Small workshops, schools and electronics developers need to cut one-off parts and circuit boards at a desk, next to people and computers. They want an enclosed three-axis desktop CNC mill for light cuts in aluminium, brass, plastics and board material. It must keep its chips in, and one person must be able to carry it. It stands indoors and runs dry, a few hours a day. Conductive chips must not reach the electronics. It takes cutters with 3 mm shanks, and jobs arrive over a network or USB.

The maker is a small metalworking firm with sheet, welding and machine shops. Casting, moulding, extrusion, printing, plating and electronics suppliers are within easy reach.

| Target | Limit |
|---|---|
| Volume | 200 a year |
| Works cost | at most 900 dollars |
| Bench space, shut, without cables | at most 500 x 500, 500 high |
| Height needed while opening it | at most 850 mm |
| Mass | at most 20 kg |
| Travel: across, front to back, up and down | at least 200, 150 and 60 mm |
| Stock | up to 180 x 120 x 40 mm, and up to 2 kg with its fixture |
| Cutting force | 20 N in any direction, on cutters up to 2.5 mm |
| Cutter speed | at least 9,000 rpm |
| Traverse | 20 mm/s level, 10 mm/s up and down |
| Lost motion at the cutter when the force reverses | at most 0.1 mm |
| Supply | outside adapter, 24 V, at most 120 W |
| Opening it, or pressing the emergency stop | all motion ends within 1 s; no restart without a new command |
| Blow on the emergency stop | 200 N, no lasting bend |

---

**What 20 newtons ask for**

The cut is light. On a 2.5 mm cutter, 20 N needs 20 × 1.25 mm = 0.025 N m. The table carries 20 N of work and up to 20 N of cut. Strength is therefore easy, and stiffness, play, mass and cost decide the design.

**The enclosure is the frame**

The mill needs a closed box anyway. One option is a frame of 40 mm aluminium profile inside thin panels. Some 4.2 m of profile at 1.5 kg/m adds 6.3 kg. Panels of 1 mm give back about 5 kg, so the estimate of 18.1 kg would become 19.4, too near the limit of 20, and every axis would then hang on bolted joints that someone must square and the cost must carry.

I let the box carry the axes: 350 x 350, 365 high, in stainless 304, 2 mm thick. Apron, floor and rear wall are one folded piece; the side walls are welded to it, and the roof is screwed on. The housing's sheet weighs about 10 kg. At 3 mm it would weigh 5 kg more and take the machine past 20 kg.

**The head moves across, the table front to back**

A table that moves both ways needs about 200 of plate plus 200 of travel, so 400 inside. With motor and stop button that makes some 475 wide. It fits, but rods of 400 bend 1.5 times as far as rods of 346.

So the head moves in X and Z and the table in Y. A head 106 wide then travels 224.5 between walls 346 apart. The table is 150 deep and travels 171.5.

**Round rods and plain bushes**

With the head low, the cutter is 147 below the middle of the X rods, which are 150 apart. A 20 N push along Y loads the lower rod with 20 × (147 + 75) / 150 = 30 N. A 16 mm rod would bend 0.04 mm under that at mid-span. Each way, that makes about 0.1 at the tip, the whole of the lost motion allowed. A 20 mm rod bends 0.016, which makes about 0.04, so X gets 20 mm rods. The cut loads Y's rods less, and they are 16 mm. The Z rods are only 190.5 long, and 12 mm is enough.

Ball guides on profile rails would remove most of the play, but six rails want machined seats that folded sheet doesn't offer. Cost decides for acetal bushes, pressed into the carriages and reamed in line to 0.03 of play. Each screw lies midway between its two rods, so the drive itself doesn't twist the slide.

**Screws that don't push on their motors**

A toothed belt is the cheap drive. With 40 mm of travel a turn, 0.15 N m gives only 24 N before friction, and a full step is 0.2 mm. A T8 screw of 4 mm lead turns 0.127 N m into 80 N at 40 % efficiency, with steps of 0.02 mm. NEMA 17 steppers of 0.42 N m, run at reduced current, supply that. A sprung double nut takes up the thread's backlash.

At stall, taking full current and 45 % for caution, the screw pushes with 0.42 × 2π × 0.45 / 0.004 = 300 N, and a stepper's own bearings take about 10 N. Each screw therefore runs in a double-row angular contact bearing with a static rating of 950 N. The flange of its aluminium housing sits between sheet and motor and leads the thrust into the sheet. An Oldham coupling with 0.25 of end play at each face of its disc keeps thrust off the motor.

**10,500 rpm from a 7,000 rpm motor**

Driven directly, an ordinary 24 V brushed motor misses 9,000 rpm. A high-frequency spindle with its inverter would reach it at a price that this budget can't bear. A round belt on pitch diameters of 30 and 20 gives 10,500 rpm. At 30 W that would be 0.027 N m, and if belt and bearings take a tenth, just under the 0.025 needed is left. So the 50 W motor works at up to 40 W here: 0.036 N m, or 0.033 after losses, at about 2.4 A.

The ER11 chuck runs in three 608 bearings, two at the nose, where a 20 N side cut puts about 30 N. Slots in the motor's shelf tension the belt.

**Chips inside, electronics outside**

The controller sits in a vented box on the outside of the rear wall. The X and Y motors and their leads are outside too. The moving head's three leads hang in one braided loop and leave through a rubber skin that closes round each of them. The leads of button and door switch leave through an open 8 mm grommet, which needs such a skin too to keep chips in.

**Door and stop**

A clear polycarbonate door covers the leaning front and is hinged on the roof. It folds back onto two bumpers and needs no room at the sides. A magnet in the pane works a reed switch, which is in series with the latching stop button. Either one drops two relays: one cuts the motor supply, the other brakes the spindle.

**Making 200 a year**

At this volume I avoid dies and moulds. The sheet pieces are laser cut and most are folded; seats that must line up are reamed afterwards. Bushes, pulleys and bearing parts are turned. The spindle block, table plate and handle are milled. The rods are cut and tapped from bought shafting; screws, motors, bearings and chuck are bought.

**Assembly and service**

1. Press in the nuts and studs, and weld the side walls to the base.
2. Lower in the table with its rods, then wind its drive in from behind.
3. Build the head on the bench with its Z drive, and lower it in through the open top.
4. Fit the X drive from the left, then the electronics, then roof and door.

The rods are 0.5 short, and shims fill the gap. One rod of each pair sits in close holes; the slide sets the other. Each slide also lines up its own drive before the motor's screws are tightened. The table plate is acetal, skimmed in place and renewed when worn. The box's lid gives access to plugs and fuse.

**Check against the brief**

- Volume: met; no piece needs a die or mould of its own.
- Cost: not costed, and to be priced before release with guides free of play. Folded sheet, open-loop steppers and the belt-driven spindle serve it.
- Bench space: met, 421 wide, 427 deep and 416 high, over motors, button, handle and aerial.
- Height while opening: met, about 753.
- Mass: to be weighed before release. The estimate is 18.1 kg; twelve ball bushes would add about 0.8, which makes 18.9, and their holders come on top.
- Travel: met, 224.5, 171.5 and 73, of which the last 2.5 go into the plate.
- Stock: met when it lies straight on the plate. Work 40 high then clears the screws under the head's lower flange by under 5, so no vice fits below it. Work that fills the plate's full depth at that height would touch the door with the table fully forward.
- Cut: to be tested before release, with the motor hot in the shut box. At 40 W the spindle has 0.033 N m after losses, about 30 % more than the 0.025 needed. A 6 mm cutter may take only 11 N.
- Cutter speed: met, 10,500 rpm.
- Traverse: met by calculation, 25 and 12 mm/s: 375 and 180 rpm on a 4 mm lead, with 80 N of push.
- Lost motion: missed. The Z bushes alone allow 0.07 at the tip, and I estimate 0.2 of play in all. Finishing passes should load the cutter one way. This is the price of plain bushes. Bending of the X rods adds about 0.04. Before release all twelve must give way to guides without play. Ball bushes are up to 32 across, so holders for them in 2 mm sheet have to be worked out, with the home stops and the table's screws moved clear. Lost motion must then measure at most 0.1, bending included. The model still has the plain bushes. The 2 mm left wall also bends under the X screw's thrust: clamped all round and without the rods' help, about 0.07 under 20 N, each way. This must be worked out, and the wall stiffened to suit.
- Supply: met, about 107 W of 120 with the spindle at its current limit of 2.5 A.
- Jobs: to be tested. The box has openings for Ethernet and USB sockets, which aren't in the model yet.
- Stopping: to be tested; I expect the spindle to stop in half a second. A latch on the board then waits for a new start.
- Blow on the stop: to be tested, and my main doubt, since only 2 mm of sheet carries the button. If it stays bent, a stiffening plate must go behind it.

Other weak points: rods and screws have no wipers, so they need cleaning. Lost steps go unnoticed. Z has no brake and relies on friction and the motor's detent; if it sinks without current, its motor needs one. Nothing but the control stops Z when the cutter is 2.5 into the plate, so collars on the Z rods must end its travel there. The Z motor's screws need an angle driver.

design.py (build123d, millimetres) builds the pieces and their assembly, and ends with product, the parts list, where each made piece names the folder of its shop programs. Its other words: bodies: what moves as one, the first standing still; joins: how the copies of a body hold; joints: a tree, each at 0 in the pose drawn; holds_by: the pair that keeps a setting, or hand, or load; stops: copies that meet at the end of a range; couples: gears, screws, belts and cables; cables: drawn only; order: each copy with the way it comes from, and how far; show: about six seconds of the product at work; in_place: wound, tied or threaded where it sits; carries: the load of its use; yearly: how many are made in a year; spec: the ratings, loads, sizes and flows of such a product; drives: what moves each axis; tools: tool points with their payload; tolerances: datums, sizes and fits that matter, by piece. Part 1 of 3:

FILE: design.py
"""Enclosed three-axis desktop CNC a folded stainless box is its frame, the head moves in X and Z, the table in Y."""

import math

from build123d import *


# ---------------------------------------------------------------- sheet and holes
T = 2  # stainless sheet
BEND_R = 2  # inside radius
BEND = BEND_R + T  # from an outer face to where the flat begins
RELIEF = 2  # slot where a flange ends
CORNER_R = 3.5
EDGE_BREAK = 0.3  # brushed onto the cut outlines of the housing's panels; their holes stay square for the clinch parts
CLEAR = {3: 3.4, 4: 4.5, 5: 5.5, 6: 6.6}  # clearance holes
PITCH = {3: 0.5, 4: 0.7, 5: 0.8, 6: 1}
CLINCH = {3: (4.2, 6.3, 1.5), 4: (5.4, 7.9, 2), 5: (6.4, 8.7, 2)}  # self-clinching nuts, hardened for stainless sheet: hole, body, height
STANDOFF_D = 4.2  # self-clinching, M3

# ---------------------------------------------------------------- housing; heights from its underside
WIDTH, DEPTH, HEIGHT = 350, 350, 365
INSIDE = WIDTH - 2 * T
APRON_H = 55
LEAN = 13  # of the front
SIN, COS, TAN = (f(math.radians(LEAN)) for f in (math.sin, math.cos, math.tan))
ROOF_FRONT = (HEIGHT - APRON_H) * TAN
RIM_W, RIM_FROM, RIM_L = 12.5, 2.7, 312.5  # flange of a side wall, along the slope
LIP_W, LIP_H = 321, 13
TAB_L, TAB_PLAY, TAB_AT = 30, 0.2, (90, 260)  # tabs that locate the side walls for welding
SKIRT_H, SKIRT_FROM, SKIRT_TO, SKIRT_PLAY = 17, 95, 330, 0.2  # the roof's flanges, outside the walls, with play a side that the screws take up
WALL_H = HEIGHT - BEND - 0.2  # under those flanges
ROOF_SCREW_Y, ROOF_SCREW_DOWN = (112.5, 212.5, 312.5), 11
FOOT_D, FOOT_TIP_D, FOOT_H, FOOT_INSET = 35, 28, 20, 23
FOOT_HOLE, FOOT_SINK, FOOT_SEAT, FOOT_WASHER = 5.3, 12, 5.6, 14
FEET = [(s * (WIDTH / 2 - FOOT_INSET), y) for y in (FOOT_INSET, DEPTH - FOOT_INSET) for s in (-1, 1)]

# ---------------------------------------------------------------- door
DOOR_W, DOOR_T, DOOR_R, DOOR_GAP = 344, 2, 3, 0.5
HANDLE_W, HANDLE_OUT, HANDLE_BAR, HANDLE_CORNER, HANDLE_UP = 118, 35, 11, 14, 33
HANDLE_PITCH = HANDLE_W - HANDLE_BAR
HANDLE_THREAD, HANDLE_DRILL = 11, 14
HINGE_X, HINGE_Y = 100, 170  # on the roof, behind the way of the spindle motor
HINGE_SIDE, HINGE_T, HINGE_BARREL, HINGE_PIN, HINGE_KNUCKLE = 40, 5, 11, 5, 18
HINGE_PITCH = 25
HINGE_ROOM = HINGE_BARREL / 2 + 0.3
HINGE_HEAD_HOLE = 13  # the heads of the door's screws sink into the roof
HINGE_SCREW_X = [s * HINGE_X + k * HINGE_PITCH / 2 for s in (-1, 1) for k in (-1, 1)]
BUMPER_D, BUMPER_TIP_D, BUMPER_H, BUMPER_BEHIND = 20, 16.8, DOOR_T + HINGE_BARREL, 80  # the open door lies on them, 40 degrees past centre
REED_L, REED_H, REED_T, REED_FLANGE, REED_PITCH, REED_SET = 23, 14, 6, 3, 14, 2  # door switch, behind the foot of the right wall's flange
REED_UP, REED_BEHIND, REED_STUD_L = 27, 15, 8  # the middle of its studs, along the slope and behind it
REED_AXIS = REED_H - REED_T / 2 - 3.5  # the capsule, ahead of the studs
MAGNET_D, MAGNET_GLUE, MAGNET_AT = 6, 0.1, (166.5, REED_UP + 4)  # flush in the pane, level with the handle: the switch opens at a gap under 10

# ---------------------------------------------------------------- guides
ROD_SHIM, SHIM_D = 0.5, {6: 12, 5: 10}  # the rods go in with this play; a DIN 988 shim, picked from 0.1 to 1 to suit, then fills it
ROD_D, ROD_L, ROD_SCREW = 16, INSIDE - ROD_SHIM, 6
X_ROD_D, Z_ROD_D, Z_ROD_SCREW = 20, 12, 5  # X's are the thickest, since the cut lies far below them
ROD_HOLE = {d: {-1: d + 0.1, 1: CLEAR[d]} for d in (ROD_SCREW, Z_ROD_SCREW)}  # close holes locate the left or lower rod; the slide sets the other in wide ones
ROD_THREAD, ROD_DRILL, ROD_CHAMFER, ROD_SINK = 13, 17, 0.5, 0.3
X_ROD_PITCH, Y_ROD_PITCH, Z_ROD_PITCH = 150, 160, 75
BUSH_WALL, BUSH_RIM, BUSH_FLANGE_T, BUSH_L = 2, 2.5, 1.5, 10.5
BUSH_PLAY, BUSH_PRESS, BUSH_EASE, BUSH_CHAMFER, CLIP_PLAY = 0.03, 0.04, 0.1, 0.4, 0.1  # the bores are reamed in line after pressing, so this play is the fitted one
BUSH_D, X_BUSH_D, Z_BUSH_D = (d + 2 * BUSH_WALL for d in (ROD_D, X_ROD_D, Z_ROD_D))
CIRCLIP = {BUSH_D: (19, 1.2, 2.6, 4, 2, 3.6), X_BUSH_D: (22.9, 1.2, 3, 4.4, 2, 3.8), Z_BUSH_D: (15.2, 1, 2.2, 3.7, 1.7, 3.3)}  # DIN 471: groove, thickness, back, lug, hole, gap
WINDOW_W, Z_WINDOW_W, WINDOW_H = 27, 22, 5.2  # a window through the bend keeps each bush's seat flat; no tongue stands in it
ROD_BEHIND = 19  # X and Y rods from the face of their carriage

# ---------------------------------------------------------------- drives
NEMA_SIDE, NEMA_L, NEMA_CORNER, NEMA_FRONT, NEMA_REAR = 42.3, 40, 4.5, 8, 9  # NEMA 17
NEMA_PITCH, NEMA_THREAD, NEMA_PILOT, NEMA_PILOT_H = 31, 4.5, 22, 2
NEMA_SHAFT_D, NEMA_SHAFT_L, NEMA_FLAT, NEMA_FLAT_L = 5, 15, 0.5, 10
NEMA_LEAD_Z, NEMA_LEAD_OUT = 5.4 - NEMA_L, NEMA_SIDE / 2 + 4
NEMA_HOLES = [(i * NEMA_PITCH / 2, k * NEMA_PITCH / 2) for i in (-1, 1) for k in (-1, 1)]
PILOT_HOLE = NEMA_PILOT + 0.2
SCREW_D, SCREW_PITCH, SCREW_LEAD, SCREW_L, Z_SCREW_L = 8, 2, 4, 262, 154  # T8, two starts; the lengths of the thread
JOURNAL_D, JOURNAL_SEAT_L, JOURNAL_L, JOURNAL_PITCH, JOURNAL_NUT = 5, 6.5, 10.5, 0.5, (8, 2.5)  # the screw's ground end: a bearing seat, then a thread for an ISO 4035 nut
TANG_D, TANG_L = 4, 6  # beyond that thread, with a flat, for the coupling
BARREL_D, BARREL_FROM, BARREL_END, BARREL_CHAMFER = 20, 5, 33, 0.4  # the thrust housing stands still round bearing and coupling; lengths from the sheet's outer face
WAIST_D, BARREL_BORE = 16, 13  # the waist is no thinner, so that the coupling passes through it
MOUNT_SIDE, MOUNT_CORNER_D, MOUNT_T = 40, 52, 4  # its flange, between sheet and motor
SPIGOT_D, PILOT_SEAT_D, PILOT_SEAT_H = PILOT_HOLE - 0.4, NEMA_PILOT + 0.1, NEMA_PILOT_H + 0.2  # the spigot's play lets the nut line the screw up; the motor's pilot is held close
THRUST_D, THRUST_W, THRUST_INNER, THRUST_SEAL, THRUST_SEAL_SUNK = 14, 7, 7.6, 11.6, 0.3  # double-row angular contact bearing 30/5-2RS
SHOULDER_BORE, SHOULDER_L = 12.5, 2.5  # behind its outer ring
RETAINER_D, RETAINER_PITCH, RETAINER_T, RETAINER_BORE, RETAINER_CHAMFER = 16, 0.75, 3, 8.6, 0.5  # M16 x 0.75; clamps the outer ring against that shoulder
RETAINER_PIN, RETAINER_PIN_PITCH, RUN_OUT_D, RUN_OUT_W = 1.5, 11.8, 16.2, 1.2  # holes for a pin spanner; the relief of its thread in the housing
JOURNAL_AT = BARREL_END - RETAINER_T  # the screw's shoulder
THRUST_AT = JOURNAL_AT - THRUST_W
COUPLING_D, HUB_L, DISC_L, DISC_BORE, TENON_W, TENON_H = 12, 4, 6, 5.5, 3, 2.5  # Oldham coupling 12 x 14
COUPLING_FLOAT, COUPLING_SCREW, COUPLING_SET_L = 0.25, 3, 3  # end play at each face of its disc, so that no thrust reaches the motor; a set screw on each shaft's flat
OUTPUT_HUB_AT = JOURNAL_AT - JOURNAL_L
DISC_AT = OUTPUT_HUB_AT - HUB_L - COUPLING_FLOAT - DISC_L
INPUT_HUB_AT = DISC_AT - COUPLING_FLOAT - HUB_L
BARREL_HOLE, SCREW_HOLE = BARREL_D + 2, SCREW_D + 1
NUT_FLANGE_D, NUT_FLANGE_T, NUT_BARREL_D, NUT_CIRCLE = 22, 3.5, 10.2, 16  # T8 double nut
NUT_HALF_L, NUT_DOG_L, NUT_GAP, NUT_COLLAR_D, NUT_COLLAR_T = 15, 4, 1, 14, 4
NUT_L = 2 * NUT_HALF_L - NUT_DOG_L + NUT_GAP
NUT_WIRE, NUT_COIL_D, NUT_COILS = 1.1, 11.6, 6
NUT_HOLES = [(i * NUT_CIRCLE / 8**0.5, k * NUT_CIRCLE / 8**0.5) for i in (-1, 1) for k in (-1, 1)]
BRACKET_W, BRACKET_FOOT, BRACKET_LEG = 40, 22, 30  # nut bracket of X and Y
X_NUT_AT, Y_NUT_AT = -5, 20  # its face from the middle of the slide
STUD_BACK, STUD_PITCH, STUD_L = 14.5, 26, 10
SENSOR_D, SENSOR_PITCH, SENSOR_L, SENSOR_NUT, SENSOR_NUT_H = 5, 0.5, 36, 8, 2.5  # inductive home sensors, sure of stainless sheet within 0.85
HOME_STOP_D, HOME_STOP_BORE, HOME_STOP_THREAD, HOME_STOP_CHAMFER = 8, 5.2, 10, 0.3  # a sleeve round each sensor is the end stop
HOME_STOP_L, X_HOME_STOP_L, SENSOR_SUNK = 23, 14, 0.3  # the sensor's face lies under its rim

# ---------------------------------------------------------------- X carriage; heights from the bench
X_AXIS_Y, X_AXIS_Z = 246, 225
CARRIAGE_W, X_CARRIAGE_H, X_TOP_FLANGE, X_LOW_FLANGE, X_CHEEK = 106, 195, 42, 33, 42
X_WEB_Y = X_AXIS_Y - ROD_BEHIND
Z_AHEAD = 21  # Z rods and screw from the web
Z_AXIS_Y, Z_ROD_L = X_WEB_Y - Z_AHEAD, X_CARRIAGE_H - 2 * T - ROD_SHIM
X_SENSOR_BEHIND, Z_SENSOR_X, Z_SENSOR_AHEAD = 19, 26.5, 11
KEY_HOLE, KEY_BELOW = 9, 27  # the spindle block's screws come out through the web, at Z -15 and -58

# ---------------------------------------------------------------- Z carriage; heights from its underside
Z_BOTTOM, Z_CARRIAGE_H, Z_FLANGE, Z_BEHIND = 202.5, 85, 31, 16
Z_WEB_Y = Z_AXIS_Y - Z_BEHIND
CHEEK_FROM, CHEEK_TO, CHEEK_TOE, CHEEK_NOSE, CHEEK_R = 14.5, 74.5, 20, 25, 56
SHELF_TOP, SHELF_FRONT, SHELF_BACK, SHELF_SLIT = 87.5, 83, 13, 1.5
BELT_ADJUST = 2  # slots in the shelf

# ---------------------------------------------------------------- spindle; heights from the block's underside
BLOCK_W, BLOCK_D, BLOCK_H, BLOCK_EDGE, BLOCK_BELOW = 37, 36, 89, 0.7, 31.5
BLOCK_SCREW_X, BLOCK_SCREW_Z, BLOCK_THREAD = 14.5, (42, 85), 12
BLOCK_SCREWS = [(s * BLOCK_SCREW_X, z) for z in BLOCK_SCREW_Z for s in (-1, 1)]
DOWEL_D, DOWEL_L, DOWEL_IN, DOWEL_Z = 3, 6, 4, (50, 70)  # pressed into the carriage's web, flush with its back
DOWEL_PLAY, DOWEL_SLOT, DOWEL_CHAMFER = 0.02, 1, 0.3  # in the block, a reamed hole locates on the lower dowel, and a slot on the upper keeps the spindle upright
DOWEL_SEAT_D, DOWEL_SLOT_DEEP = DOWEL_D + DOWEL_PLAY, DOWEL_IN + 0.5
SEAT_CHAMFER, SEAT_PRESS, DOWEL_PRESS = 0.4, 0.01, 0.02  # the nose bearings are pressed in and the tail bearing floats
SHANK_D, BEARING_D, BEARING_W, BEARING_INNER = 8, 22, 7, 12.5  # bearing 608ZZ C3
WAVE_OD, WAVE_ID, WAVE_T, WAVE_H = 21.6, 17.8, 0.3, 1.2
BEARING_Z = (0, BEARING_W, BLOCK_H - BEARING_W)  # two at the nose, one at the tail
RING_GROOVE, RING_T, RING_BACK, RING_LUG, RING_HOLE, RING_GAP = 23, 1, 2.5, 4.2, 2, 5.1  # DIN 472: two are the shoulders of a bore that goes right through
RING_Z = (2 * BEARING_W, BEARING_Z[2] - WAVE_H - RING_T)
RING_GROOVE_W, RING_GROOVE_Z = RING_T + CLIP_PLAY, (RING_Z[0] - CLIP_PLAY, RING_Z[1])
SPACER_D, SPACER_BORE, SPACER_CHAMFER, SPACER_L = 12, 8.02, 0.3, BLOCK_H - 3 * BEARING_W  # reamed, so that it runs true
TAIL_SCREW, TAIL_THREAD, TAIL_GAP = 4, 10, 1  # draws pulley, inner rings and spacer against the chuck's shoulder
SHANK_L, SHANK_FLAT, CHUCK_D, CHUCK_FLATS, CHUCK_L, CHUCK_THREAD, CHUCK_NOSE = 100, 0.5, 15.5, 14, 11, 14, 20.5  # ER11, M14 x 0.75
COLLET_D, COLLET_L, COLLET_TAPER, COLLET_GRIP = 11.5, 18, 8, 0.02
ER_NUT_D, ER_NUT_FLATS, ER_NUT_L, ER_NUT_END = 19, 17, 12, 25.5
CUTTER_D, CUTTER_SHANK, CUTTER_L, CUTTER_OUT = 2.5, 3, 24, 5  # the largest cutter that has to take 20 N
MOTOR_D, MOTOR_L, MOTOR_CAP, MOTOR_BOSS_D, MOTOR_BOSS_H = 54, 74, 3, 27, 7.5
MOTOR_SHAFT_L, MOTOR_STUD_PITCH, MOTOR_STUD_L, MOTOR_LEAD_Z = 35, 43.5, 11, 62
MOTOR_STUDS = [(s * MOTOR_STUD_PITCH / 2, 0, MOTOR_CAP) for s in (-1, 1)]
BELT_CENTRES, MOTOR_PITCH_D, SPINDLE_PITCH_D = 36, 30, 20  # 1.5 : 1
BELT_D = 2.5  # the thickest cord that the spindle's pulley may bend
PULLEY_RIM_H, PULLEY_HUB_D, PULLEY_HUB_H, PULLEY_BOSS_H, GROOVE_W = 10, 20, 6, 0.4, 3.6
PULLEY_RIM_OVER, PULLEY_CHAMFER, PULLEY_SET_TURNS = 3, 0.3, (-45, 45)  # the rim's diameter over the pitch diameter
PULLEY_SOCKET = SHANK_L - BLOCK_H + TAIL_GAP  # depth of the spindle pulley's bore
SPINDLE_Y = Z_WEB_Y - BLOCK_D / 2
MOTOR_AHEAD = BLOCK_D / 2 + BELT_CENTRES

# ---------------------------------------------------------------- table; heights from the bench
Y_AXIS_Z, TABLE_Y = 51, 156
TABLE_W, TABLE_D, TABLE_T = 212, 150, 10
TABLE_HOLES = [(i * 80, k * 50) for i in (-1, 1) for k in (-1, 1)]
TABLE_SINK_D, TABLE_SINK = 10, 6
CARRIER_FLANGE, CARRIER_RIB, Y_SENSOR_X = 36, 16, 40
CARRIER_TOP = Y_AXIS_Z + ROD_BEHIND

# ---------------------------------------------------------------- travels: from the home stops to where the bushes' flanges meet the housing
X_RANGE = (X_HOME_STOP_L - (INSIDE - CARRIAGE_W) / 2, (INSIDE - CARRIAGE_W) / 2 - BUSH_FLANGE_T)
Y_RANGE = (T + BUSH_FLANGE_T + TABLE_D / 2 - TABLE_Y, DEPTH - T - HOME_STOP_L - TABLE_D / 2 - TABLE_Y)
Z_RANGE = (-63, X_AXIS_Z + X_CARRIAGE_H / 2 - T - HOME_STOP_L - Z_BOTTOM - Z_CARRIAGE_H)  # down until the cutter is 2.5 into the table plate

# ---------------------------------------------------------------- stop button, low on the right wall, where the door never screens it; heights from the bench
STOP_Y, STOP_Z, STOP_HOLE = 170, 43, 16.2
STOP_D, STOP_COLLAR, STOP_COLLAR_H, STOP_HEAD, STOP_HEAD_H, STOP_RISE, STOP_TRAVEL = 16, 20, 5, 30, 14, 27, 4
STOP_STEM, STOP_NECK, STOP_NUT_H, STOP_DEEP, STOP_LEAD_IN, STOP_LEAD_OUT = 13, 9.5, 4, 34, 28, 13
LEAD_CLIP, LEAD_CLIP_T, LEAD_CLIP_BORE = 10, 0.8, 5.2  # hold the leads of button and door switch
LEAD_CLIP_Y, LEAD_CLIP_LOW, LEAD_CLIP_Z = (60, 140, 280), 28, (90, 190, 290)  # along the right wall, and up the outside of the rear wall
LOW_GROMMET, LOW_GROMMET_AT, BOX_GROMMET_HIGH = (12, 8), (115, 37), 345  # hole and bore; where those leads leave the housing and enter the box

# ---------------------------------------------------------------- controller, on the outside of the rear wall; heights from the bench
BOX_SCREWS = [(s * 59.5, z) for z in (172, 283) for s in (-1, 1)]
TIE_SLOT_L, TIE_SLOT_W, TIE_PITCH, X_TIE, Y_TIE = 5.3, 2.3, 10.8, (-70, 227.5), (48, 130)
TIE_W, TIE_T, TIE_BUNDLE, TIE_HEAD = 3.6, 1.2, 6.5, (6.2, 6.4, 4.6)
MOTOR_LEAD, SENSOR_LEAD, SPINDLE_LEAD, COAX = 4, 2.5, 4.4, 1.2  # cables
STEPPER_TIE_X, STEPPER_TIE_Z = 12, -20  # where the spindle's lead is tied to the Z stepper
LOOP_D, LOOP_X, LOOP_WALL_Z, LOOP_LOW = 9, 40, 270, 145  # the head's leads hang in a braided sleeve from a clip on the rear wall
LUG_BEHIND, LUG_UP, LUG_W = 48, 30, 14  # to a clip on a lug of the right cheek, which keeps the loop 14 behind the cheek's edge
P_CLIP_W, P_CLIP_T, P_CLIP_HOLE, P_CLIP_REACH, P_CLIP_END, P_CLIP_STUD_L = 10, 1.2, 4.4, 12.5, 17.5, 12
P_CLIP_AXIS, P_CLIP_LEGS = LOOP_D / 2 + P_CLIP_T, 2 * P_CLIP_T + 0.2
WALL_GROMMET, BOX_GROMMET, GROMMET_RIM, GROMMET_LIP, GROMMET_SKIN = (20, 15), (16, 12), 2.5, 2, 0.8  # hole and bore
WALL_GROMMET_AT = (12, 332)
HEAD_LEADS = {"Motor": (MOTOR_LEAD, (-2.25, -0.3), (-3.4, -1.5)), "Sensor": (SENSOR_LEAD, (-0.2, 2.7), (0, 4)), "Spindle": (SPINDLE_LEAD, (2.05, -0.3), (3.4, -1.5))}  # diameter; place in the sleeve, and in the grommet's skin
BOX_W, BOX_H, BOX_D, BOX_T, BOX_FLANGE, BOX_Z = 104, 206, 44, 1.5, 14, 263
HATCH_W, HATCH_H, LID_SCREWS = 80, 176, [(i * 40, k * 94) for i in (-1, 1) for k in (-1, 1)]  # plugs, fuse and trimmers lie behind the lid
BOX_GROMMET_OUT, VENT_L, VENT_W, VENT_PITCH, VENT_AT = 14, 26, 3, 7, (-68, 18, 68)
AERIAL_X, AERIAL_HOLE = 36, 6.5
BOARD_W, BOARD_LOW, BOARD_HIGH, BOARD_T, BOARD_R, BOARD_Z, STANDOFF_L = 96, -65, 85, 1.6, 3, 227, 10  # its edges from the middle of its screws
BOARD_HOLE, BOARD_HOLES = 3.2, [(i * 43, k * 60) for i in (-1, 1) for k in (-1, 1)]
BOARD_TOP = STANDOFF_L - T + BOARD_T
PORTS = {"supply": (-28, 12, 12, 6.5), "USB": (-6, 14, 13, 5.5), "Ethernet": (22, 18, 15, 6.8)}  # along the edge; window; axis above the board
PEG_PITCH, PEG_IN, PEG_HOLE = 11.4, 10.95, 3.25  # the RJ45 socket's pegs
AXIS_COLUMN = {"X": 27, "Y": -27, "Z": 0}
DRIVER_ROW, MOTOR_ROW, SENSOR_ROW = 17, 32, 44
SPINDLE_SOCKET, STOP_SOCKET, DOOR_SOCKET, RADIO_AT = (-24, 57), (22, 57), (-34, 57), (-2, -18)
PH_PITCH, XH_PITCH, VH_PITCH, HEADER_PITCH = 2, 2.5, 3.96, 2.54  # JST PH, XH and VH plugs; the drivers' pin headers
SOCKETS = {"Motor": (4, XH_PITCH, 5.8, 7), "Sensor": (3, XH_PITCH, 5.8, 7), "Stop": (2, XH_PITCH, 5.8, 7), "Door": (2, PH_PITCH, 4.5, 6), "Spindle": (2, VH_PITCH, 8.5, 9)}  # ways, pitch, depth, height
SOCKET_AT = {"Motor": [(x, MOTOR_ROW) for x in AXIS_COLUMN.values()], "Sensor": [(x, SENSOR_ROW) for x in AXIS_COLUMN.values()], "Stop": [STOP_SOCKET], "Door": [DOOR_SOCKET], "Spindle": [SPINDLE_SOCKET]}
PLUG_OUT = 2.5

# ---------------------------------------------------------------- screws: head diameter, head height, key
BUTTON = {3: (5.7, 1.65, 2), 4: (7.6, 2.2, 2.5), 5: (9.5, 2.75, 3), 6: (10.5, 3.3, 4)}  # ISO 7380
CAP = {4: (7, 4, 3), 5: (8.5, 5, 4)}  # ISO 4762
SET_L, WASHER = 6, (9, 4.3, 0.8)  # ISO 4026; ISO 7089 M4

UP = (Align.CENTER, Align.CENTER, Align.MIN)
DOWN = (Align.CENTER, Align.CENTER, Align.MAX)
X, Y, Z = Vector(1, 0, 0), Vector(0, 1, 0), Vector(0, 0, 1)
SLOPE, INWARD = Vector(0, SIN, COS), Vector(0, COS, -SIN)
REED_SEAT = Z * APRON_H + SLOPE * REED_UP + INWARD * REED_BEHIND


def at(point, z=Z, x=None):
    """A place whose own z points along z."""
    return Location(Plane(origin=point, x_dir=x or (Y if abs(z.X) > 0.9 else X), z_dir=z))


def folded(points, t=T, r=BEND_R):
    """The section of a sheet that runs through the points, with the metal on its left and a radius at each corner."""
    face = [Vector(p) for p in points]
    ways = [(b - a).normalized() for a, b in zip(face, face[1:])]
    lefts = [Z.cross(way) for way in ways]
    back = [p + (a + b) * (t / (1 + a.dot(b))) for p, a, b in zip(face, lefts[:1] + lefts, lefts + lefts[-1:])]
    with BuildSketch() as section:
        Polygon(*face, *back[::-1], align=None)
        for k in range(1, len(face) - 1):
            inner, outer = (back[k], face[k]) if ways[k - 1].cross(ways[k]).Z > 0 else (face[k], back[k])
            fillet(section.vertices().sort_by_distance(inner)[0], r)
            fillet(section.vertices().sort_by_distance(outer)[0], r + t)
    return section.sketch


def cut_edges(sheet, *roots):
    """The outline of a folded sheet on both its faces, without the short edges at the given roots of its flanges."""
    skins = sheet.faces().filter_by(lambda f: 2 * f.area > T * f.outer_wire().length)
    edges = [edge for skin in skins for edge in skin.outer_wire().edges()]
    return [edge for edge in edges if edges.count(edge) == 1 and all((edge.center() - root).length > 0.6 * T for root in roots)]


def window(width):
    """What a window takes out of a bend: x runs along the outer corner, y into the flange, z into the web."""
    with BuildPart() as cut:
        Box(width, BEND, WINDOW_H, align=(Align.CENTER, Align.MIN, Align.MIN))
    return cut.part


def corner(point, into_flange, into_web):
    return at(point, into_web, into_flange.cross(into_web))


def stepper_holes():
    with BuildSketch() as holes:
        Circle(PILOT_HOLE / 2)
        with Locations(*NEMA_HOLES):
            Circle(CLEAR[3] / 2)
    return holes.sketch


def nut_holes():
    with BuildSketch() as holes:
        Circle(SCREW_HOLE / 2)
        with Locations(*NUT_HOLES):
            Circle(CLEAR[3] / 2)
    return holes.sketch


def tie_slots():
    """For a cable that runs along x."""
    with BuildSketch() as slots:
        with GridLocations(0, TIE_PITCH, 1, 2):
            RectangleRounded(TIE_SLOT_L, TIE_SLOT_W, 0.4)
    return slots.sketch


def drilled(d, depth):
    """A drilled hole with its point, down from z = 0."""
    with BuildPart() as hole:
        with BuildSketch(Plane.XZ):
            Polygon((0, 0), (0, -depth - 0.3 * d), (d / 2, -depth), (d / 2, 0), align=None)
        revolve(axis=Axis.Z)
    return hole.part


# ================================================================ housing
def make_base(edge_break=EDGE_BREAK):
    """Apron, floor and rear wall in one piece; the origin is the middle of the lower front edge."""
    with BuildPart() as base:
        with BuildSketch(Plane.YZ):
            add(folded([(0, APRON_H), (0, 0), (DEPTH, 0), (DEPTH, WALL_H)]))
        extrude(amount=WIDTH / 2, both=True)
        with BuildSketch(Plane.XZ):
            for side, hole in ROD_HOLE[ROD_SCREW].items():
                with Locations((side * Y_ROD_PITCH / 2, Y_AXIS_Z - FOOT_H)):
                    Circle(hole / 2)
        extrude(amount=-DEPTH, mode=Mode.SUBTRACT)
        with BuildSketch():
            with Locations(*FEET):
                Circle(CLINCH[5][0] / 2)
            with Locations(*[(s * WIDTH / 2, y) for s in (-1, 1) for y in TAB_AT]):
                Rectangle(2 * T, TAB_L + TAB_PLAY)
        extrude(amount=T, mode=Mode.SUBTRACT)
        with BuildSketch(Plane((0, DEPTH, -FOOT_H), X, -Y)):
            with Locations(*[(s * WIDTH / 2, FOOT_H + z) for s in (-1, 1) for z in TAB_AT]):
                Rectangle(2 * T, TAB_L + TAB_PLAY)
            with Locations((0, Y_AXIS_Z)):
                add(stepper_holes())
            with Locations((Y_SENSOR_X, Y_AXIS_Z)):
                Circle(CLEAR[SENSOR_D] / 2)
            with Locations(*BOX_SCREWS):
                Circle(CLINCH[4][0] / 2)
            with Locations(*[(x, BOARD_Z + y) for x, y in BOARD_HOLES]):
                Circle(STANDOFF_D / 2)
            with Locations(WALL_GROMMET_AT):
                Circle(WALL_GROMMET[0] / 2)
            with Locations(LOW_GROMMET_AT):
                Circle(LOW_GROMMET[0] / 2)
            with Locations((LOOP_X - P_CLIP_REACH, LOOP_WALL_Z)):
                Circle(4 / 2)
            with Locations(Location(X_TIE), Location(Y_TIE, 90)):
                add(tie_slots())
        extrude(amount=T, mode=Mode.SUBTRACT)
        if edge_break:
            chamfer(cut_edges(base.part), edge_break)
    return base.part


def side_wall(edge_break):
    """The left wall with the holes that both have; the origin is the lower front corner of its outer face."""
    top, edge = HEIGHT - T, lambda z: (z - APRON_H) * TAN + BEND / COS
    rim_foot = Vector(0, 0, APRON_H) + SLOPE * RIM_FROM
    with BuildPart() as wall:
        with BuildSketch(Plane.YZ):
            Polygon((T, BEND), (BEND, T), (DEPTH - BEND, T), (DEPTH - T, BEND), (DEPTH - T, top), (edge(top), top), (edge(APRON_H), APRON_H), (T, APRON_H), align=None)
            with Locations(*[(y, T) for y in TAB_AT]):
                Rectangle(TAB_L, 2 * T)
            with Locations(*[(DEPTH - T, z) for z in TAB_AT]):
                Rectangle(2 * T, TAB_L)
            with Locations(((SKIRT_FROM + SKIRT_TO) / 2, top)):
                Rectangle(SKIRT_TO - SKIRT_FROM + RELIEF, 2 * (top - WALL_H), mode=Mode.SUBTRACT)
            with Locations(Location((rim_foot.Y, rim_foot.Z), -LEAN) * Pos(0, -RELIEF / 2)):
                SlotOverall(2 * (BEND + RELIEF), RELIEF, mode=Mode.SUBTRACT)
            for side, hole in ROD_HOLE[ROD_SCREW].items():
                with Locations((X_AXIS_Y, X_AXIS_Z - FOOT_H + side * X_ROD_PITCH / 2)):
                    Circle(hole / 2, mode=Mode.SUBTRACT)
            with Locations(*[(y, HEIGHT - ROOF_SCREW_DOWN) for y in ROOF_SCREW_Y]):
                Circle(CLINCH[4][0] / 2, mode=Mode.SUBTRACT)
        extrude(amount=T)
        with BuildSketch(Plane(rim_foot, X, SLOPE)):
            add(folded([(0, BEND + T), (0, 0), (RIM_W, 0)]))
        extrude(amount=RIM_L)
        fillet(wall.faces().sort_by(Axis.X)[-1].edges().sort_by(SortBy.LENGTH)[:2], CORNER_R)
        if edge_break:
            chamfer(cut_edges(wall.part, Vector(T / 2, edge(top - T / 2), top - T / 2)), edge_break)
    return wall.part


def make_left_wall(edge_break=EDGE_BREAK):
    with BuildPart() as wall:
        add(side_wall(edge_break))
        with BuildSketch(Plane.YZ):
            with Locations((X_AXIS_Y, X_AXIS_Z - FOOT_H)):
                add(stepper_holes())
                with Locations((X_SENSOR_BEHIND, -X_ROD_PITCH / 2)):
                    Circle(CLEAR[SENSOR_D] / 2)
        extrude(amount=T, mode=Mode.SUBTRACT)
    return wall.part


def make_right_wall(edge_break=EDGE_BREAK):
    with BuildPart() as wall:
        add(side_wall(edge_break))
        mirror(about=Plane.YZ, mode=Mode.REPLACE)
        with Locations(*[at(REED_SEAT + SLOPE * s * REED_PITCH / 2, X) for s in (-1, 1)]):
            Hole(3 / 2, T)
        with Locations(at((0, STOP_Y, STOP_Z - FOOT_H), X)):
            Hole(STOP_HOLE / 2, T)
    return wall.part


def make_roof(edge_break=EDGE_BREAK):
    """Its top face lies on z = 0, above the housing's origin."""
    front = ROOF_FRONT + BEND * math.tan(math.radians(90 - LEAN) / 2)
    with BuildPart() as roof:
        with BuildSketch(Plane.YZ):
            add(folded([(DEPTH + T, -SKIRT_H), (DEPTH + T, 0), (front, 0)]))
        extrude(amount=WIDTH / 2, both=True)
        with BuildSketch(Plane.YZ):
            add(folded([(front + T, 0), (ROOF_FRONT, 0), (ROOF_FRONT - LIP_H * SIN, -LIP_H * COS)]))
        extrude(amount=LIP_W / 2, both=True)
        fillet(roof.faces().filter_by(Plane((0, 0, 0), X, SLOPE)).edges().sort_by(SortBy.LENGTH)[:2], CORNER_R)
        with BuildSketch():
            with Locations(*[(s * WIDTH / 2, (SKIRT_FROM + SKIRT_TO) / 2) for s in (-1, 1)]):
                Rectangle(2 * (BEND_R + 1), SKIRT_TO - SKIRT_FROM + 2 * RELIEF)
            with Locations(*[(x, HINGE_Y + HINGE_PITCH / 2) for x in HINGE_SCREW_X]):
                Circle(CLEAR[4] / 2)
            with Locations(*[(x, HINGE_Y - HINGE_PITCH / 2) for x in HINGE_SCREW_X]):
                Circle(HINGE_HEAD_HOLE / 2)
        extrude(amount=-T, mode=Mode.SUBTRACT)
        with BuildSketch(Plane.XZ.offset(-SKIRT_TO)):
            add(folded([(WIDTH / 2 + SKIRT_PLAY + T, -SKIRT_H), (WIDTH / 2 + SKIRT_PLAY + T, 0), (WIDTH / 2 - BEND, 0)]))
            mirror(about=Plane.YZ)
        extrude(amount=SKIRT_TO - SKIRT_FROM, dir=-Y)
        fillet(roof.edges().group_by(Axis.Z)[0].filter_by(lambda e: e.length < T + 0.1), CORNER_R)
        with BuildSketch(Plane.YZ):
            with Locations(*[(y, -ROOF_SCREW_DOWN) for y in ROOF_SCREW_Y]):
                Circle(CLEAR[4] / 2)
        extrude(amount=WIDTH, both=True, mode=Mode.SUBTRACT)
        if edge_break:
            chamfer(cut_edges(roof.part, *[Vector(s * (WIDTH + LIP_W) / 4, front, -T / 2) for s in (-1, 1)]), edge_break)
    return roof.part


def make_foot():
    with BuildPart() as foot:
        Cone(FOOT_TIP_D / 2, FOOT_D / 2, FOOT_H, align=DOWN)
        fillet(foot.edges().group_by(Axis.Z)[0], 2.5)
        with Locations(at((0, 0, -FOOT_H), -Z)):
            CounterBoreHole(FOOT_HOLE / 2, FOOT_SINK / 2, FOOT_H - FOOT_SEAT)
        add(make_foot_washer(), mode=Mode.SUBTRACT)
    return foot.part


def make_foot_washer():
    with BuildPart() as washer:
        with BuildSketch(Plane.XY.offset(-FOOT_SEAT)):
            Circle(FOOT_WASHER / 2)
            Circle(FOOT_HOLE / 2, mode=Mode.SUBTRACT)
        extrude(amount=1)
    return washer.part


# ================================================================ door
DOOR_FACE = Plane(Vector(0, -COS, SIN) * DOOR_T, X, (0, -COS, SIN))


def make_door():
    """A clear pane that lies on the flanges and reaches over the roof; the origin is the middle of the apron's upper edge."""
    top = HEIGHT - APRON_H
    with BuildPart() as door:
        with BuildSketch(Plane.YZ):
            add(folded([(DOOR_GAP * SIN, DOOR_GAP * COS), (ROOF_FRONT, top), (HINGE_Y - HINGE_ROOM, top)], DOOR_T, DOOR_R))
        extrude(amount=DOOR_W / 2, both=True)
        ends = door.edges().filter_by(lambda e: e.length < DOOR_T + 0.1).sort_by(Axis.Y)
        fillet(ends[:2] + ends[-2:], T)
        with Locations(DOOR_FACE.location * Pos(0, HANDLE_UP)):
            with GridLocations(HANDLE_PITCH, 0, 2, 1):
                Hole(CLEAR[4] / 2, DOOR_T)
        with Locations(DOOR_FACE.location * Pos(MAGNET_AT)):
            Hole((MAGNET_D + MAGNET_GLUE) / 2, DOOR_T)
        with Locations(*[(x, HINGE_Y - HINGE_PITCH / 2, top + DOOR_T) for x in HINGE_SCREW_X]):
            Hole(CLEAR[4] / 2, DOOR_T)
    return door.part


def make_handle():
    """The legs stand on y = 0."""
    with BuildPart() as handle:
        with BuildSketch() as bow:
            half, leg, nick = HANDLE_W / 2, HANDLE_W / 2 - HANDLE_BAR, HANDLE_BAR / 2
            Polygon((leg, 0), (half, 0), (half, HANDLE_OUT - HANDLE_CORNER), (leg, HANDLE_OUT), (0, HANDLE_OUT), (0, HANDLE_OUT - HANDLE_BAR),
                    (leg - nick, HANDLE_OUT - HANDLE_BAR), (leg, HANDLE_OUT - HANDLE_BAR - nick - 1.5), align=None)
            mirror(about=Plane.YZ)
            fillet(bow.vertices().filter_by(lambda v: v.Y > 1 and abs(v.X) > 1), 5)
        extrude(amount=HANDLE_BAR / 2, both=True)
        with Locations(*[at((s * HANDLE_PITCH / 2, 0, 0), -Y) for s in (-1, 1)]):
            add(drilled(4 - PITCH[4], HANDLE_DRILL), mode=Mode.SUBTRACT)
            Cylinder(4 / 2, HANDLE_THREAD, align=DOWN, mode=Mode.SUBTRACT)
    return handle.part


def make_hinge_packer():
    """Lifts the fixed leaf to the door's level."""
    with BuildPart() as packer:
        with BuildSketch():
            RectangleRounded(HINGE_SIDE, HINGE_SIDE - HINGE_PITCH, 3)
            with GridLocations(HINGE_PITCH, 0, 2, 1):
                Circle(CLEAR[4] / 2, mode=Mode.SUBTRACT)
        extrude(amount=T)
    return packer.part


def hinge_leaf(side, *knuckles):
    """Each knuckle reaches from low to high along the pin."""
    with BuildPart() as leaf:
        with Locations((side * (HINGE_SIDE / 2 + HINGE_ROOM) / 2, 0)):
            Box(HINGE_SIDE / 2 - HINGE_ROOM, HINGE_SIDE, HINGE_T, align=UP)
        fillet(leaf.edges().filter_by(Axis.Z).sort_by(lambda e: side * e.center().X)[-2:], 3)
        for low, high in knuckles:
            with Locations((side * HINGE_ROOM / 2, (low + high) / 2)):
                Box(HINGE_ROOM, high - low, HINGE_T, align=UP)
            with Locations(at((0, (low + high) / 2, HINGE_BARREL / 2), Y)):
                Cylinder(HINGE_BARREL / 2, high - low)
                Cylinder(HINGE_PIN / 2 + 0.02, high - low, mode=Mode.SUBTRACT)
        with Locations(*[(side * HINGE_PITCH / 2, s * HINGE_PITCH / 2, HINGE_T) for s in (-1, 1)]):
            Hole(4 / 2)
    return leaf.part


def make_fixed_leaf():
    fork = HINGE_KNUCKLE / 2 + 0.1
    return hinge_leaf(-1, (-HINGE_SIDE / 2, -fork), (fork, HINGE_SIDE / 2))


def make_moving_leaf():
    return hinge_leaf(1, (-HINGE_KNUCKLE / 2, HINGE_KNUCKLE / 2))


def make_hinge_pin():
    with BuildPart() as pin:
        with Locations(at((0, 0, HINGE_BARREL / 2), Y)):
            Cylinder(HINGE_PIN / 2, HINGE_SIDE - 1)
    return pin.part


def make_door_bumper():
    with BuildPart() as bumper:
        Cone(BUMPER_TIP_D / 2, BUMPER_D / 2, BUMPER_H, align=DOWN)
    return bumper.part


def make_door_switch():
    """A reed capsule, along x, on a slotted flange; the origin is the middle of the slots."""
    with BuildPart() as switch:
        with Locations((0, REED_AXIS + REED_T / 2)):
            Box(REED_L, REED_H, REED_FLANGE, align=(Align.CENTER, Align.MAX, Align.MIN))
            Box(REED_L, REED_T, REED_T, align=(Align.CENTER, Align.MAX, Align.MIN))
        with BuildSketch():
            with GridLocations(REED_PITCH, 0, 2, 1):
                SlotCenterToCenter(REED_SET, 3.2)
        extrude(amount=REED_FLANGE, mode=Mode.SUBTRACT)
    return switch.part


def make_lead_clip():
    """Its pad lies on z = 0; the leads run along x."""
    outer = LEAD_CLIP_BORE / 2 + LEAD_CLIP_T
    with BuildPart() as clip:
        with Locations(at((0, 0, outer), X)):
            Cylinder(outer, LEAD_CLIP / 2)
            Cylinder(LEAD_CLIP_BORE / 2, LEAD_CLIP, mode=Mode.SUBTRACT)
        with Locations((0, 0, outer)):
            Box(LEAD_CLIP, 0.7 * SENSOR_LEAD, outer, align=UP, mode=Mode.SUBTRACT)
        Box(LEAD_CLIP, LEAD_CLIP, LEAD_CLIP_T + 0.05, align=UP)
    return clip.part


# ================================================================ guides
def rod(d, length, screw):
    """Ground shafting, h6, tapped at both ends; along z from 0."""
    with BuildPart() as shaft:
        Cylinder(d / 2, length, align=UP)
        chamfer(shaft.edges().filter_by(GeomType.CIRCLE), ROD_CHAMFER)
        with Locations(at((0, 0, length)), at((0, 0, 0), -Z)):
            add(drilled(screw - PITCH[screw], ROD_DRILL), mode=Mode.SUBTRACT)
            CounterSinkHole(screw / 2, screw / 2 + ROD_SINK, ROD_THREAD, 90)
    return shaft.part


def make_guide_rod():
    return rod(ROD_D, ROD_L, ROD_SCREW)


def make_x_rod():
    return rod(X_ROD_D, ROD_L, ROD_SCREW)


def make_z_rod():
    return rod(Z_ROD_D, Z_ROD_L, Z_ROD_SCREW)


def bush(bore):
    """The flange seats on z = 0; the body passes the sheet, and has a DIN 471 groove behind it."""
    seat = bore + 2 * BUSH_WALL
    groove, clip = CIRCLIP[seat][:2]
    with BuildPart() as sleeve:
        Cylinder(seat / 2 + BUSH_RIM, BUSH_FLANGE_T, align=DOWN)
        Cylinder((seat + BUSH_PRESS) / 2, T, align=UP)
        Cylinder(groove / 2, BUSH_L, align=UP)
        with Locations((0, 0, T + clip + CLIP_PLAY)):  # eased, to pass the reamed hole
            Cylinder((seat - BUSH_EASE) / 2, BUSH_L - T - clip - CLIP_PLAY, align=UP)
        Hole((bore + BUSH_PLAY) / 2)
        ends = sleeve.edges().filter_by(GeomType.CIRCLE).group_by(Axis.Z)
        chamfer([*ends[-1], ends[0].sort_by(SortBy.RADIUS)[0]], BUSH_CHAMFER)
    return sleeve.part


def make_bush():
    return bush(ROD_D)


def make_x_bush():
    return bush(X_ROD_D)


def make_z_bush():
    return bush(Z_ROD_D)


def circlip(shaft):
    groove, thick, back, lug, hole, gap = CIRCLIP[shaft]
    inner, across = groove / 2, gap / 2 + hole
    with BuildPart() as ring:
        with BuildSketch():
            with Locations((0, 0.2 * back)):
                Circle(inner + 0.8 * back)
            with Locations((-across, -0.6 * inner), (across, -0.6 * inner)):
                Rectangle(2 * hole, inner + lug, align=(Align.CENTER, Align.MAX))
            Circle(inner + lug, mode=Mode.INTERSECT)
            Circle(inner, mode=Mode.SUBTRACT)
            Rectangle(gap, inner + 2 * lug, align=(Align.CENTER, Align.MAX), mode=Mode.SUBTRACT)
            with Locations(*[(s * across, -math.sqrt((inner + lug - hole) ** 2 - across**2)) for s in (-1, 1)]):
                Circle(hole / 2, mode=Mode.SUBTRACT)
        extrude(amount=thick)
    return ring.part

# ================================================================ carriages
def make_x_carriage():
    """Flanges forward for the Z rods, cheeks backward for the bushes; the origin is the middle of the web's front."""
    w, h = CARRIAGE_W / 2, X_CARRIAGE_H / 2
    with BuildPart() as carriage:
        with BuildSketch(Plane.YZ):
            add(folded([(-X_LOW_FLANGE, -h), (T, -h), (T, h), (-X_TOP_FLANGE, h)]))
        extrude(amount=w - BEND, both=True)
        for level, flange in ((-h, X_LOW_FLANGE), (h - T, X_TOP_FLANGE)):
            with BuildSketch(Plane((0, -BEND_R, level))) as wide:
                Rectangle(CARRIAGE_W, flange - BEND_R, align=(Align.CENTER, Align.MAX))
                fillet(wide.vertices().group_by(Axis.Y)[0], T)
            extrude(amount=T)
        with BuildSketch():
            add(folded([(-w, X_CHEEK), (-w, 0), (w, 0), (w, X_CHEEK)]))
        extrude(amount=h - BEND, both=True)
        fillet(carriage.edges().filter_by(Axis.X).group_by(Axis.Y)[-1], CORNER_R)
        with Locations(*[corner((s * w, 0, k * X_ROD_PITCH / 2), Y, -X * s) for s in (-1, 1) for k in (-1, 1)]):
            add(window(WINDOW_W), mode=Mode.SUBTRACT)
        with BuildSketch(Plane.YZ):
            with Locations((ROD_BEHIND, 0)):
                Circle(BARREL_HOLE / 2)
                with GridLocations(0, X_ROD_PITCH, 1, 2):
                    Circle(X_BUSH_D / 2)
        extrude(amount=w, both=True, mode=Mode.SUBTRACT)
        with BuildSketch(Plane.YZ.offset(w)):
            with Locations((LUG_BEHIND, LUG_UP)):
                RectangleRounded(LUG_W, LUG_W, CORNER_R)
                Rectangle(LUG_W, LUG_W, align=(Align.MAX, Align.CENTER))
                Circle(4 / 2, mode=Mode.SUBTRACT)
        extrude(amount=-T)
        with BuildSketch(Plane((0, -Z_AHEAD, 0))):
            for side, hole in ROD_HOLE[Z_ROD_SCREW].items():
                with Locations((side * Z_ROD_PITCH / 2, 0)):
                    Circle(hole / 2)
        extrude(amount=h, both=True, mode=Mode.SUBTRACT)
        with BuildSketch(Plane((0, -Z_AHEAD, h))):
            add(stepper_holes())
            with Locations((Z_SENSOR_X, Z_AHEAD - Z_SENSOR_AHEAD)):
                Circle(CLEAR[SENSOR_D] / 2)
        extrude(amount=-T, mode=Mode.SUBTRACT)
        with Locations(*[at((X_NUT_AT + STUD_BACK, 0, s * STUD_PITCH / 2), -Y) for s in (-1, 1)]):
            Hole(4 / 2, T)
        with Locations(*[at((s * BLOCK_SCREW_X, 0, -KEY_BELOW), -Y) for s in (-1, 1)]):
            Hole(KEY_HOLE / 2, T)
    return carriage.part


def make_z_carriage():
    """Flanges backward for the bushes, cheeks forward, and from them the halves of the motor shelf; the origin is under the web's front."""
    w, brow = CARRIAGE_W / 2, SHELF_TOP - BEND
    with BuildPart() as carriage:
        with BuildSketch(Plane.YZ):
            add(folded([(Z_FLANGE, Z_CARRIAGE_H), (0, Z_CARRIAGE_H), (0, 0), (Z_FLANGE, 0)]))
        extrude(amount=w, both=True)
        fillet(carriage.edges().filter_by(Axis.Z).group_by(Axis.Y)[-1], CORNER_R)
        with Locations(*[(s * w, T / 2, (CHEEK_FROM + CHEEK_TO) / 2) for s in (-1, 1)]):
            Box(2 * (BEND + 1), T, CHEEK_TO - CHEEK_FROM + 2 * RELIEF, mode=Mode.SUBTRACT)
        with BuildSketch(Plane.XY.offset(CHEEK_FROM)):
            add(folded([(w, -BEND), (w, T), (-w, T), (-w, -BEND)]))
        extrude(amount=CHEEK_TO - CHEEK_FROM)
        with BuildSketch(Plane.YZ.offset(-w), Plane.YZ.offset(w - T)) as cheek:
            nose, toe = (-SHELF_FRONT, SHELF_TOP - CHEEK_NOSE), (-CHEEK_TOE, CHEEK_FROM)
            with BuildLine():
                Polyline(toe, (-BEND, CHEEK_FROM), (-BEND, CHEEK_TO), (-SHELF_BACK, CHEEK_TO), (-SHELF_BACK, brow), (-SHELF_FRONT, brow), nose)
                RadiusArc(nose, toe, CHEEK_R)
            make_face()
            fillet([cheek.vertices().sort_by_distance(tip)[0] for tip in (nose, toe)], 1.5)
        extrude(amount=T, dir=X)
        with BuildSketch(Plane.XZ.offset(SHELF_BACK)):
            add(folded([(w, brow - T), (w, SHELF_TOP), (-w, SHELF_TOP), (-w, brow - T)]))
        extrude(amount=SHELF_FRONT - SHELF_BACK)
        with BuildSketch(Plane((0, -MOTOR_AHEAD, SHELF_TOP))):
            Rectangle(SHELF_SLIT, 2 * SHELF_FRONT)
            SlotCenterToCenter(BELT_ADJUST, MOTOR_BOSS_D + 0.3, rotation=90)
            with GridLocations(MOTOR_STUD_PITCH, 0, 2, 1):
                SlotCenterToCenter(BELT_ADJUST, CLEAR[4], rotation=90)
        extrude(amount=-T, mode=Mode.SUBTRACT)
        seats = [corner((s * Z_ROD_PITCH / 2, 0, z), Y, way) for s in (-1, 1) for z, way in ((0, Z), (Z_CARRIAGE_H, -Z))]
        with Locations(*seats):
            add(window(Z_WINDOW_W), mode=Mode.SUBTRACT)
        with Locations(corner((0, 0, Z_CARRIAGE_H), Y, -Z)):
            add(window(WINDOW_W), mode=Mode.SUBTRACT)
        with BuildSketch(Plane((0, Z_BEHIND, 0))):
            add(nut_holes())
        extrude(amount=T, mode=Mode.SUBTRACT)
        with Locations((0, Z_BEHIND, Z_CARRIAGE_H)):
            Hole(BARREL_HOLE / 2, T)
            Box(BARREL_HOLE, Z_BEHIND - BEND, T, align=(Align.CENTER, Align.MAX, Align.MAX), mode=Mode.SUBTRACT)
            with GridLocations(Z_ROD_PITCH, 0, 2, 1):
                Hole(Z_BUSH_D / 2, Z_CARRIAGE_H)
        with BuildSketch(Plane((0, T, -BLOCK_BELOW), X, -Y)):
            with Locations(*BLOCK_SCREWS):
                Circle(CLEAR[4] / 2)
            with Locations(*[(0, z) for z in DOWEL_Z]):
                Circle((DOWEL_D - DOWEL_PRESS) / 2)
        extrude(amount=T, mode=Mode.SUBTRACT)
    return carriage.part


def make_table_carrier():
    """A tray, open below; the origin is the middle of its top."""
    w, d = TABLE_W / 2, TABLE_D / 2
    with BuildPart() as carrier:
        with BuildSketch(Plane.YZ):
            add(folded([(d, -CARRIER_FLANGE), (d, 0), (-d, 0), (-d, -CARRIER_FLANGE)]))
        extrude(amount=w - BEND, both=True)
        fillet(carrier.edges().filter_by(Axis.Y).group_by(Axis.Z)[0], CORNER_R)
        with BuildSketch(Plane.XZ):
            add(folded([(w, -CARRIER_RIB), (w, 0), (-w, 0), (-w, -CARRIER_RIB)]))
        extrude(amount=d - BEND, both=True)
        with Locations(*[corner((s * Y_ROD_PITCH / 2, k * d, 0), -Z, -Y * k) for s in (-1, 1) for k in (-1, 1)]):
            add(window(WINDOW_W), mode=Mode.SUBTRACT)
        with BuildSketch(Plane((0, 0, -ROD_BEHIND), X, -Y)):
            Circle(BARREL_HOLE / 2)
            with GridLocations(Y_ROD_PITCH, 0, 2, 1):
                Circle(BUSH_D / 2)
        extrude(amount=d, both=True, mode=Mode.SUBTRACT)
        with Locations(*TABLE_HOLES):
            Hole(CLINCH[5][0] / 2, T)
        with Locations(*[(s * STUD_PITCH / 2, Y_NUT_AT + STUD_BACK) for s in (-1, 1)]):
            Hole(4 / 2, T)
    return carrier.part


def make_table_plate():
    """Skimmed in place with a surfacing cutter, and renewed when worn."""
    with BuildPart() as plate:
        Box(TABLE_W, TABLE_D, TABLE_T, align=UP)
        with Locations(*[(x, y, TABLE_T) for x, y in TABLE_HOLES]):
            CounterBoreHole(CLEAR[5] / 2, TABLE_SINK_D / 2, TABLE_SINK)
    return plate.part


# ================================================================ screw drives
def make_nut_bracket():
    """The nut seats on z = 0, about the z axis; the foot lies toward -y."""
    foot = T - ROD_BEHIND
    with BuildPart() as bracket:
        with BuildSketch(Plane.YZ):
            add(folded([(foot + BRACKET_LEG, 0), (foot, 0), (foot, -BRACKET_FOOT)]))
        extrude(amount=BRACKET_W / 2, both=True)
        fillet(bracket.edges().filter_by(Axis.Z).group_by(Axis.Y)[-1] + bracket.edges().filter_by(Axis.Y).group_by(Axis.Z)[0], CORNER_R)
        with BuildSketch():
            add(nut_holes())
        extrude(amount=-T, mode=Mode.SUBTRACT)
        with Locations(*[at((s * STUD_PITCH / 2, foot, -STUD_BACK), -Y) for s in (-1, 1)]):
            Hole(CLEAR[4] / 2, T)
    return bracket.part


def make_thrust_housing():
    """Leads the screw's thrust into the sheet, past the motor's bearings; its flange seats on the sheet's outer face at z = 0."""
    with BuildPart() as housing:
        with BuildSketch():
            Rectangle(MOUNT_SIDE, MOUNT_SIDE)
            Circle(MOUNT_CORNER_D / 2, mode=Mode.INTERSECT)
            with Locations(*NEMA_HOLES):
                Circle(CLEAR[3] / 2, mode=Mode.SUBTRACT)
        extrude(amount=-MOUNT_T)
        Cylinder(SPIGOT_D / 2, T, align=UP)
        chamfer(housing.edges().group_by(Axis.Z)[-1], BARREL_CHAMFER)
        Cylinder(WAIST_D / 2, BARREL_FROM, align=UP)
        with Locations((0, 0, BARREL_FROM)):
            Cylinder(BARREL_D / 2, BARREL_END - BARREL_FROM, align=UP)
        chamfer(housing.edges().filter_by(GeomType.CIRCLE).filter_by(lambda e: math.isclose(e.radius, BARREL_D / 2)), BARREL_CHAMFER)
        with Locations((0, 0, BARREL_END)):
            CounterBoreHole(SHOULDER_BORE / 2, THRUST_D / 2, BARREL_END - THRUST_AT)
            Hole(RETAINER_D / 2, RETAINER_T)
        with Locations((0, 0, JOURNAL_AT)):
            Cylinder(RUN_OUT_D / 2, RUN_OUT_W, align=DOWN, mode=Mode.SUBTRACT)
        with Locations(at((0, 0, -MOUNT_T), -Z)):
            CounterBoreHole(BARREL_BORE / 2, PILOT_SEAT_D / 2, PILOT_SEAT_H, MOUNT_T + THRUST_AT - SHOULDER_L)
        mouths = ((THRUST_D, JOURNAL_AT - RUN_OUT_W), (PILOT_SEAT_D, -MOUNT_T), (BARREL_BORE, PILOT_SEAT_H - MOUNT_T))
        chamfer([housing.edges().sort_by_distance((0, d / 2, z))[0] for d, z in mouths], BARREL_CHAMFER)
    return housing.part


def make_bearing_retainer():
    """Bears on the outer ring at z = 0; its close bore keeps chips off the seal."""
    with BuildPart() as retainer:
        add(ring(RETAINER_D, RETAINER_BORE, RETAINER_T, RETAINER_CHAMFER))
        with GridLocations(RETAINER_PIN_PITCH, 0, 2, 1):
            Hole(RETAINER_PIN / 2)
    return retainer.part


def make_thrust_outer_ring():
    """With the balls, and the seals that lie under its faces."""
    with BuildPart() as outer:
        add(ring(THRUST_D, THRUST_INNER + 0.1, THRUST_W, 0.3))
        with Locations((0, 0, THRUST_W), FLIP):
            Cylinder(THRUST_SEAL / 2, THRUST_SEAL_SUNK, align=DOWN, mode=Mode.SUBTRACT)
    return outer.part


def make_thrust_inner_ring():
    return ring(THRUST_INNER, JOURNAL_D, THRUST_W)


def coupling_hub(bore, turn):
    """Its back lies on z = 0; the set screw comes from +y."""
    with BuildPart() as hub:
        Cylinder(COUPLING_D / 2, HUB_L, align=UP)
        chamfer(hub.edges().filter_by(GeomType.CIRCLE), 0.2)
        with BuildSketch(Plane.XY.offset(HUB_L)):
            Circle(COUPLING_D / 2 - 0.2)
            Rectangle(TENON_W, COUPLING_D, rotation=turn, mode=Mode.INTERSECT)
        extrude(amount=TENON_H)
        Hole(bore / 2)
        with Locations(at((0, 0, HUB_L / 2), Y)):
            Cylinder(COUPLING_SCREW / 2, COUPLING_D, align=UP, mode=Mode.SUBTRACT)
    return hub.part


def make_coupling_input_hub():
    return coupling_hub(NEMA_SHAFT_D, 0)


def make_coupling_output_hub():
    return coupling_hub(TANG_D, 90)


def make_coupling_disc():
    """The hubs' tenons slide in its two crossed slots, sideways and along the axis."""
    with BuildPart() as disc:
        add(ring(COUPLING_D, DISC_BORE, DISC_L, 0.2))
        with Locations(FLIP, Pos(0, 0, DISC_L) * Rot(Z=90)):
            Box(TENON_W, COUPLING_D, TENON_H, align=DOWN, mode=Mode.SUBTRACT)
    return disc.part


def lead_screw(length):
    """The shoulder bears on the thrust bearing's inner ring at z = 0."""
    with BuildPart() as screw:
        Cylinder(SCREW_D / 2, length, align=UP)
        Cylinder(JOURNAL_D / 2, JOURNAL_L, align=DOWN)
        chamfer(screw.edges().group_by(Axis.Z)[0], 0.3)
        Cylinder(TANG_D / 2, JOURNAL_L + TANG_L, align=DOWN)
        ends = screw.edges().filter_by(GeomType.CIRCLE).group_by(Axis.Z)
        chamfer(ends[0] + ends[-1], 0.5)
        with Locations((0, TANG_D - NEMA_FLAT, -JOURNAL_L)):
            Box(TANG_D, TANG_D, TANG_L, align=DOWN, mode=Mode.SUBTRACT)
    return screw.part


def nut_dogs(turn):
    """Two gaps in the end of a half nut, which take the dogs of the other."""
    with BuildPart() as gaps:
        with Locations(Rot(Z=turn), Rot(Z=turn + 180)):
            Box(NUT_BARREL_D, NUT_BARREL_D, NUT_DOG_L, align=Align.MIN)
    return gaps.part


def make_fixed_nut():
    with BuildPart() as nut:
        Cylinder(NUT_FLANGE_D / 2, NUT_FLANGE_T, align=UP)
        Cylinder(NUT_BARREL_D / 2, NUT_HALF_L, align=UP)
        Hole(SCREW_D / 2)
        with Locations(*NUT_HOLES):
            Hole(3 / 2)
        with Locations((0, 0, NUT_HALF_L - NUT_DOG_L)):
            add(nut_dogs(0), mode=Mode.SUBTRACT)
    return nut.part


def make_sprung_nut():
    with BuildPart() as nut:
        with Locations((0, 0, NUT_L)):
            Cylinder(NUT_COLLAR_D / 2, NUT_COLLAR_T, align=DOWN)
            Cylinder(NUT_BARREL_D / 2, NUT_HALF_L, align=DOWN)
            Hole(SCREW_D / 2, NUT_HALF_L)
        with Locations((0, 0, NUT_L - NUT_HALF_L)):
            add(nut_dogs(90), mode=Mode.SUBTRACT)
    return nut.part


def make_nut_spring():
    """As fitted, between the flange of one half and the collar of the other."""
    length = NUT_L - NUT_COLLAR_T - NUT_FLANGE_T - NUT_WIRE
    with BuildPart() as spring:
        with BuildLine():
            coil = Helix(length / NUT_COILS, length, NUT_COIL_D / 2, (0, 0, NUT_FLANGE_T + NUT_WIRE / 2))
        with BuildSketch(Plane(coil @ 0, z_dir=coil % 0)):
            Circle(NUT_WIRE / 2)
        sweep(is_frenet=True)
    return spring.part


def stepper_block(top, length):
    with BuildPart() as block:
        with Locations((0, 0, top)):
            Box(NEMA_SIDE, NEMA_SIDE, length, align=DOWN)
        chamfer(block.edges().filter_by(Axis.Z), NEMA_CORNER)
    return block.part


def make_stepper_caps():
    """The flange's face lies on z = 0; the lead leaves at -y."""
    with BuildPart() as caps:
        add(stepper_block(0, NEMA_FRONT))
        Cylinder(NEMA_PILOT / 2, NEMA_PILOT_H, align=UP)
        with Locations((0, 0, NEMA_PILOT_H)):
            CounterBoreHole(NEMA_SHAFT_D / 2 + 0.1, 4.5, 0.6, NEMA_PILOT_H + NEMA_FRONT - 1)
        with Locations(*NEMA_HOLES):
            Hole(3 / 2, NEMA_THREAD)
        add(stepper_block(NEMA_REAR - NEMA_L, NEMA_REAR))
        with Locations(*[(x, y, -NEMA_L) for x, y in NEMA_HOLES]):
            Cylinder(2.8, 1.2, align=UP, mode=Mode.SUBTRACT)
        with Locations(at((0, -NEMA_LEAD_OUT, NEMA_LEAD_Z), -Y)):
            Box(9, 6, NEMA_LEAD_OUT - NEMA_SIDE / 2, align=DOWN)
    return caps.part


def make_stepper_stator():
    return stepper_block(-NEMA_FRONT, NEMA_L - NEMA_FRONT - NEMA_REAR)
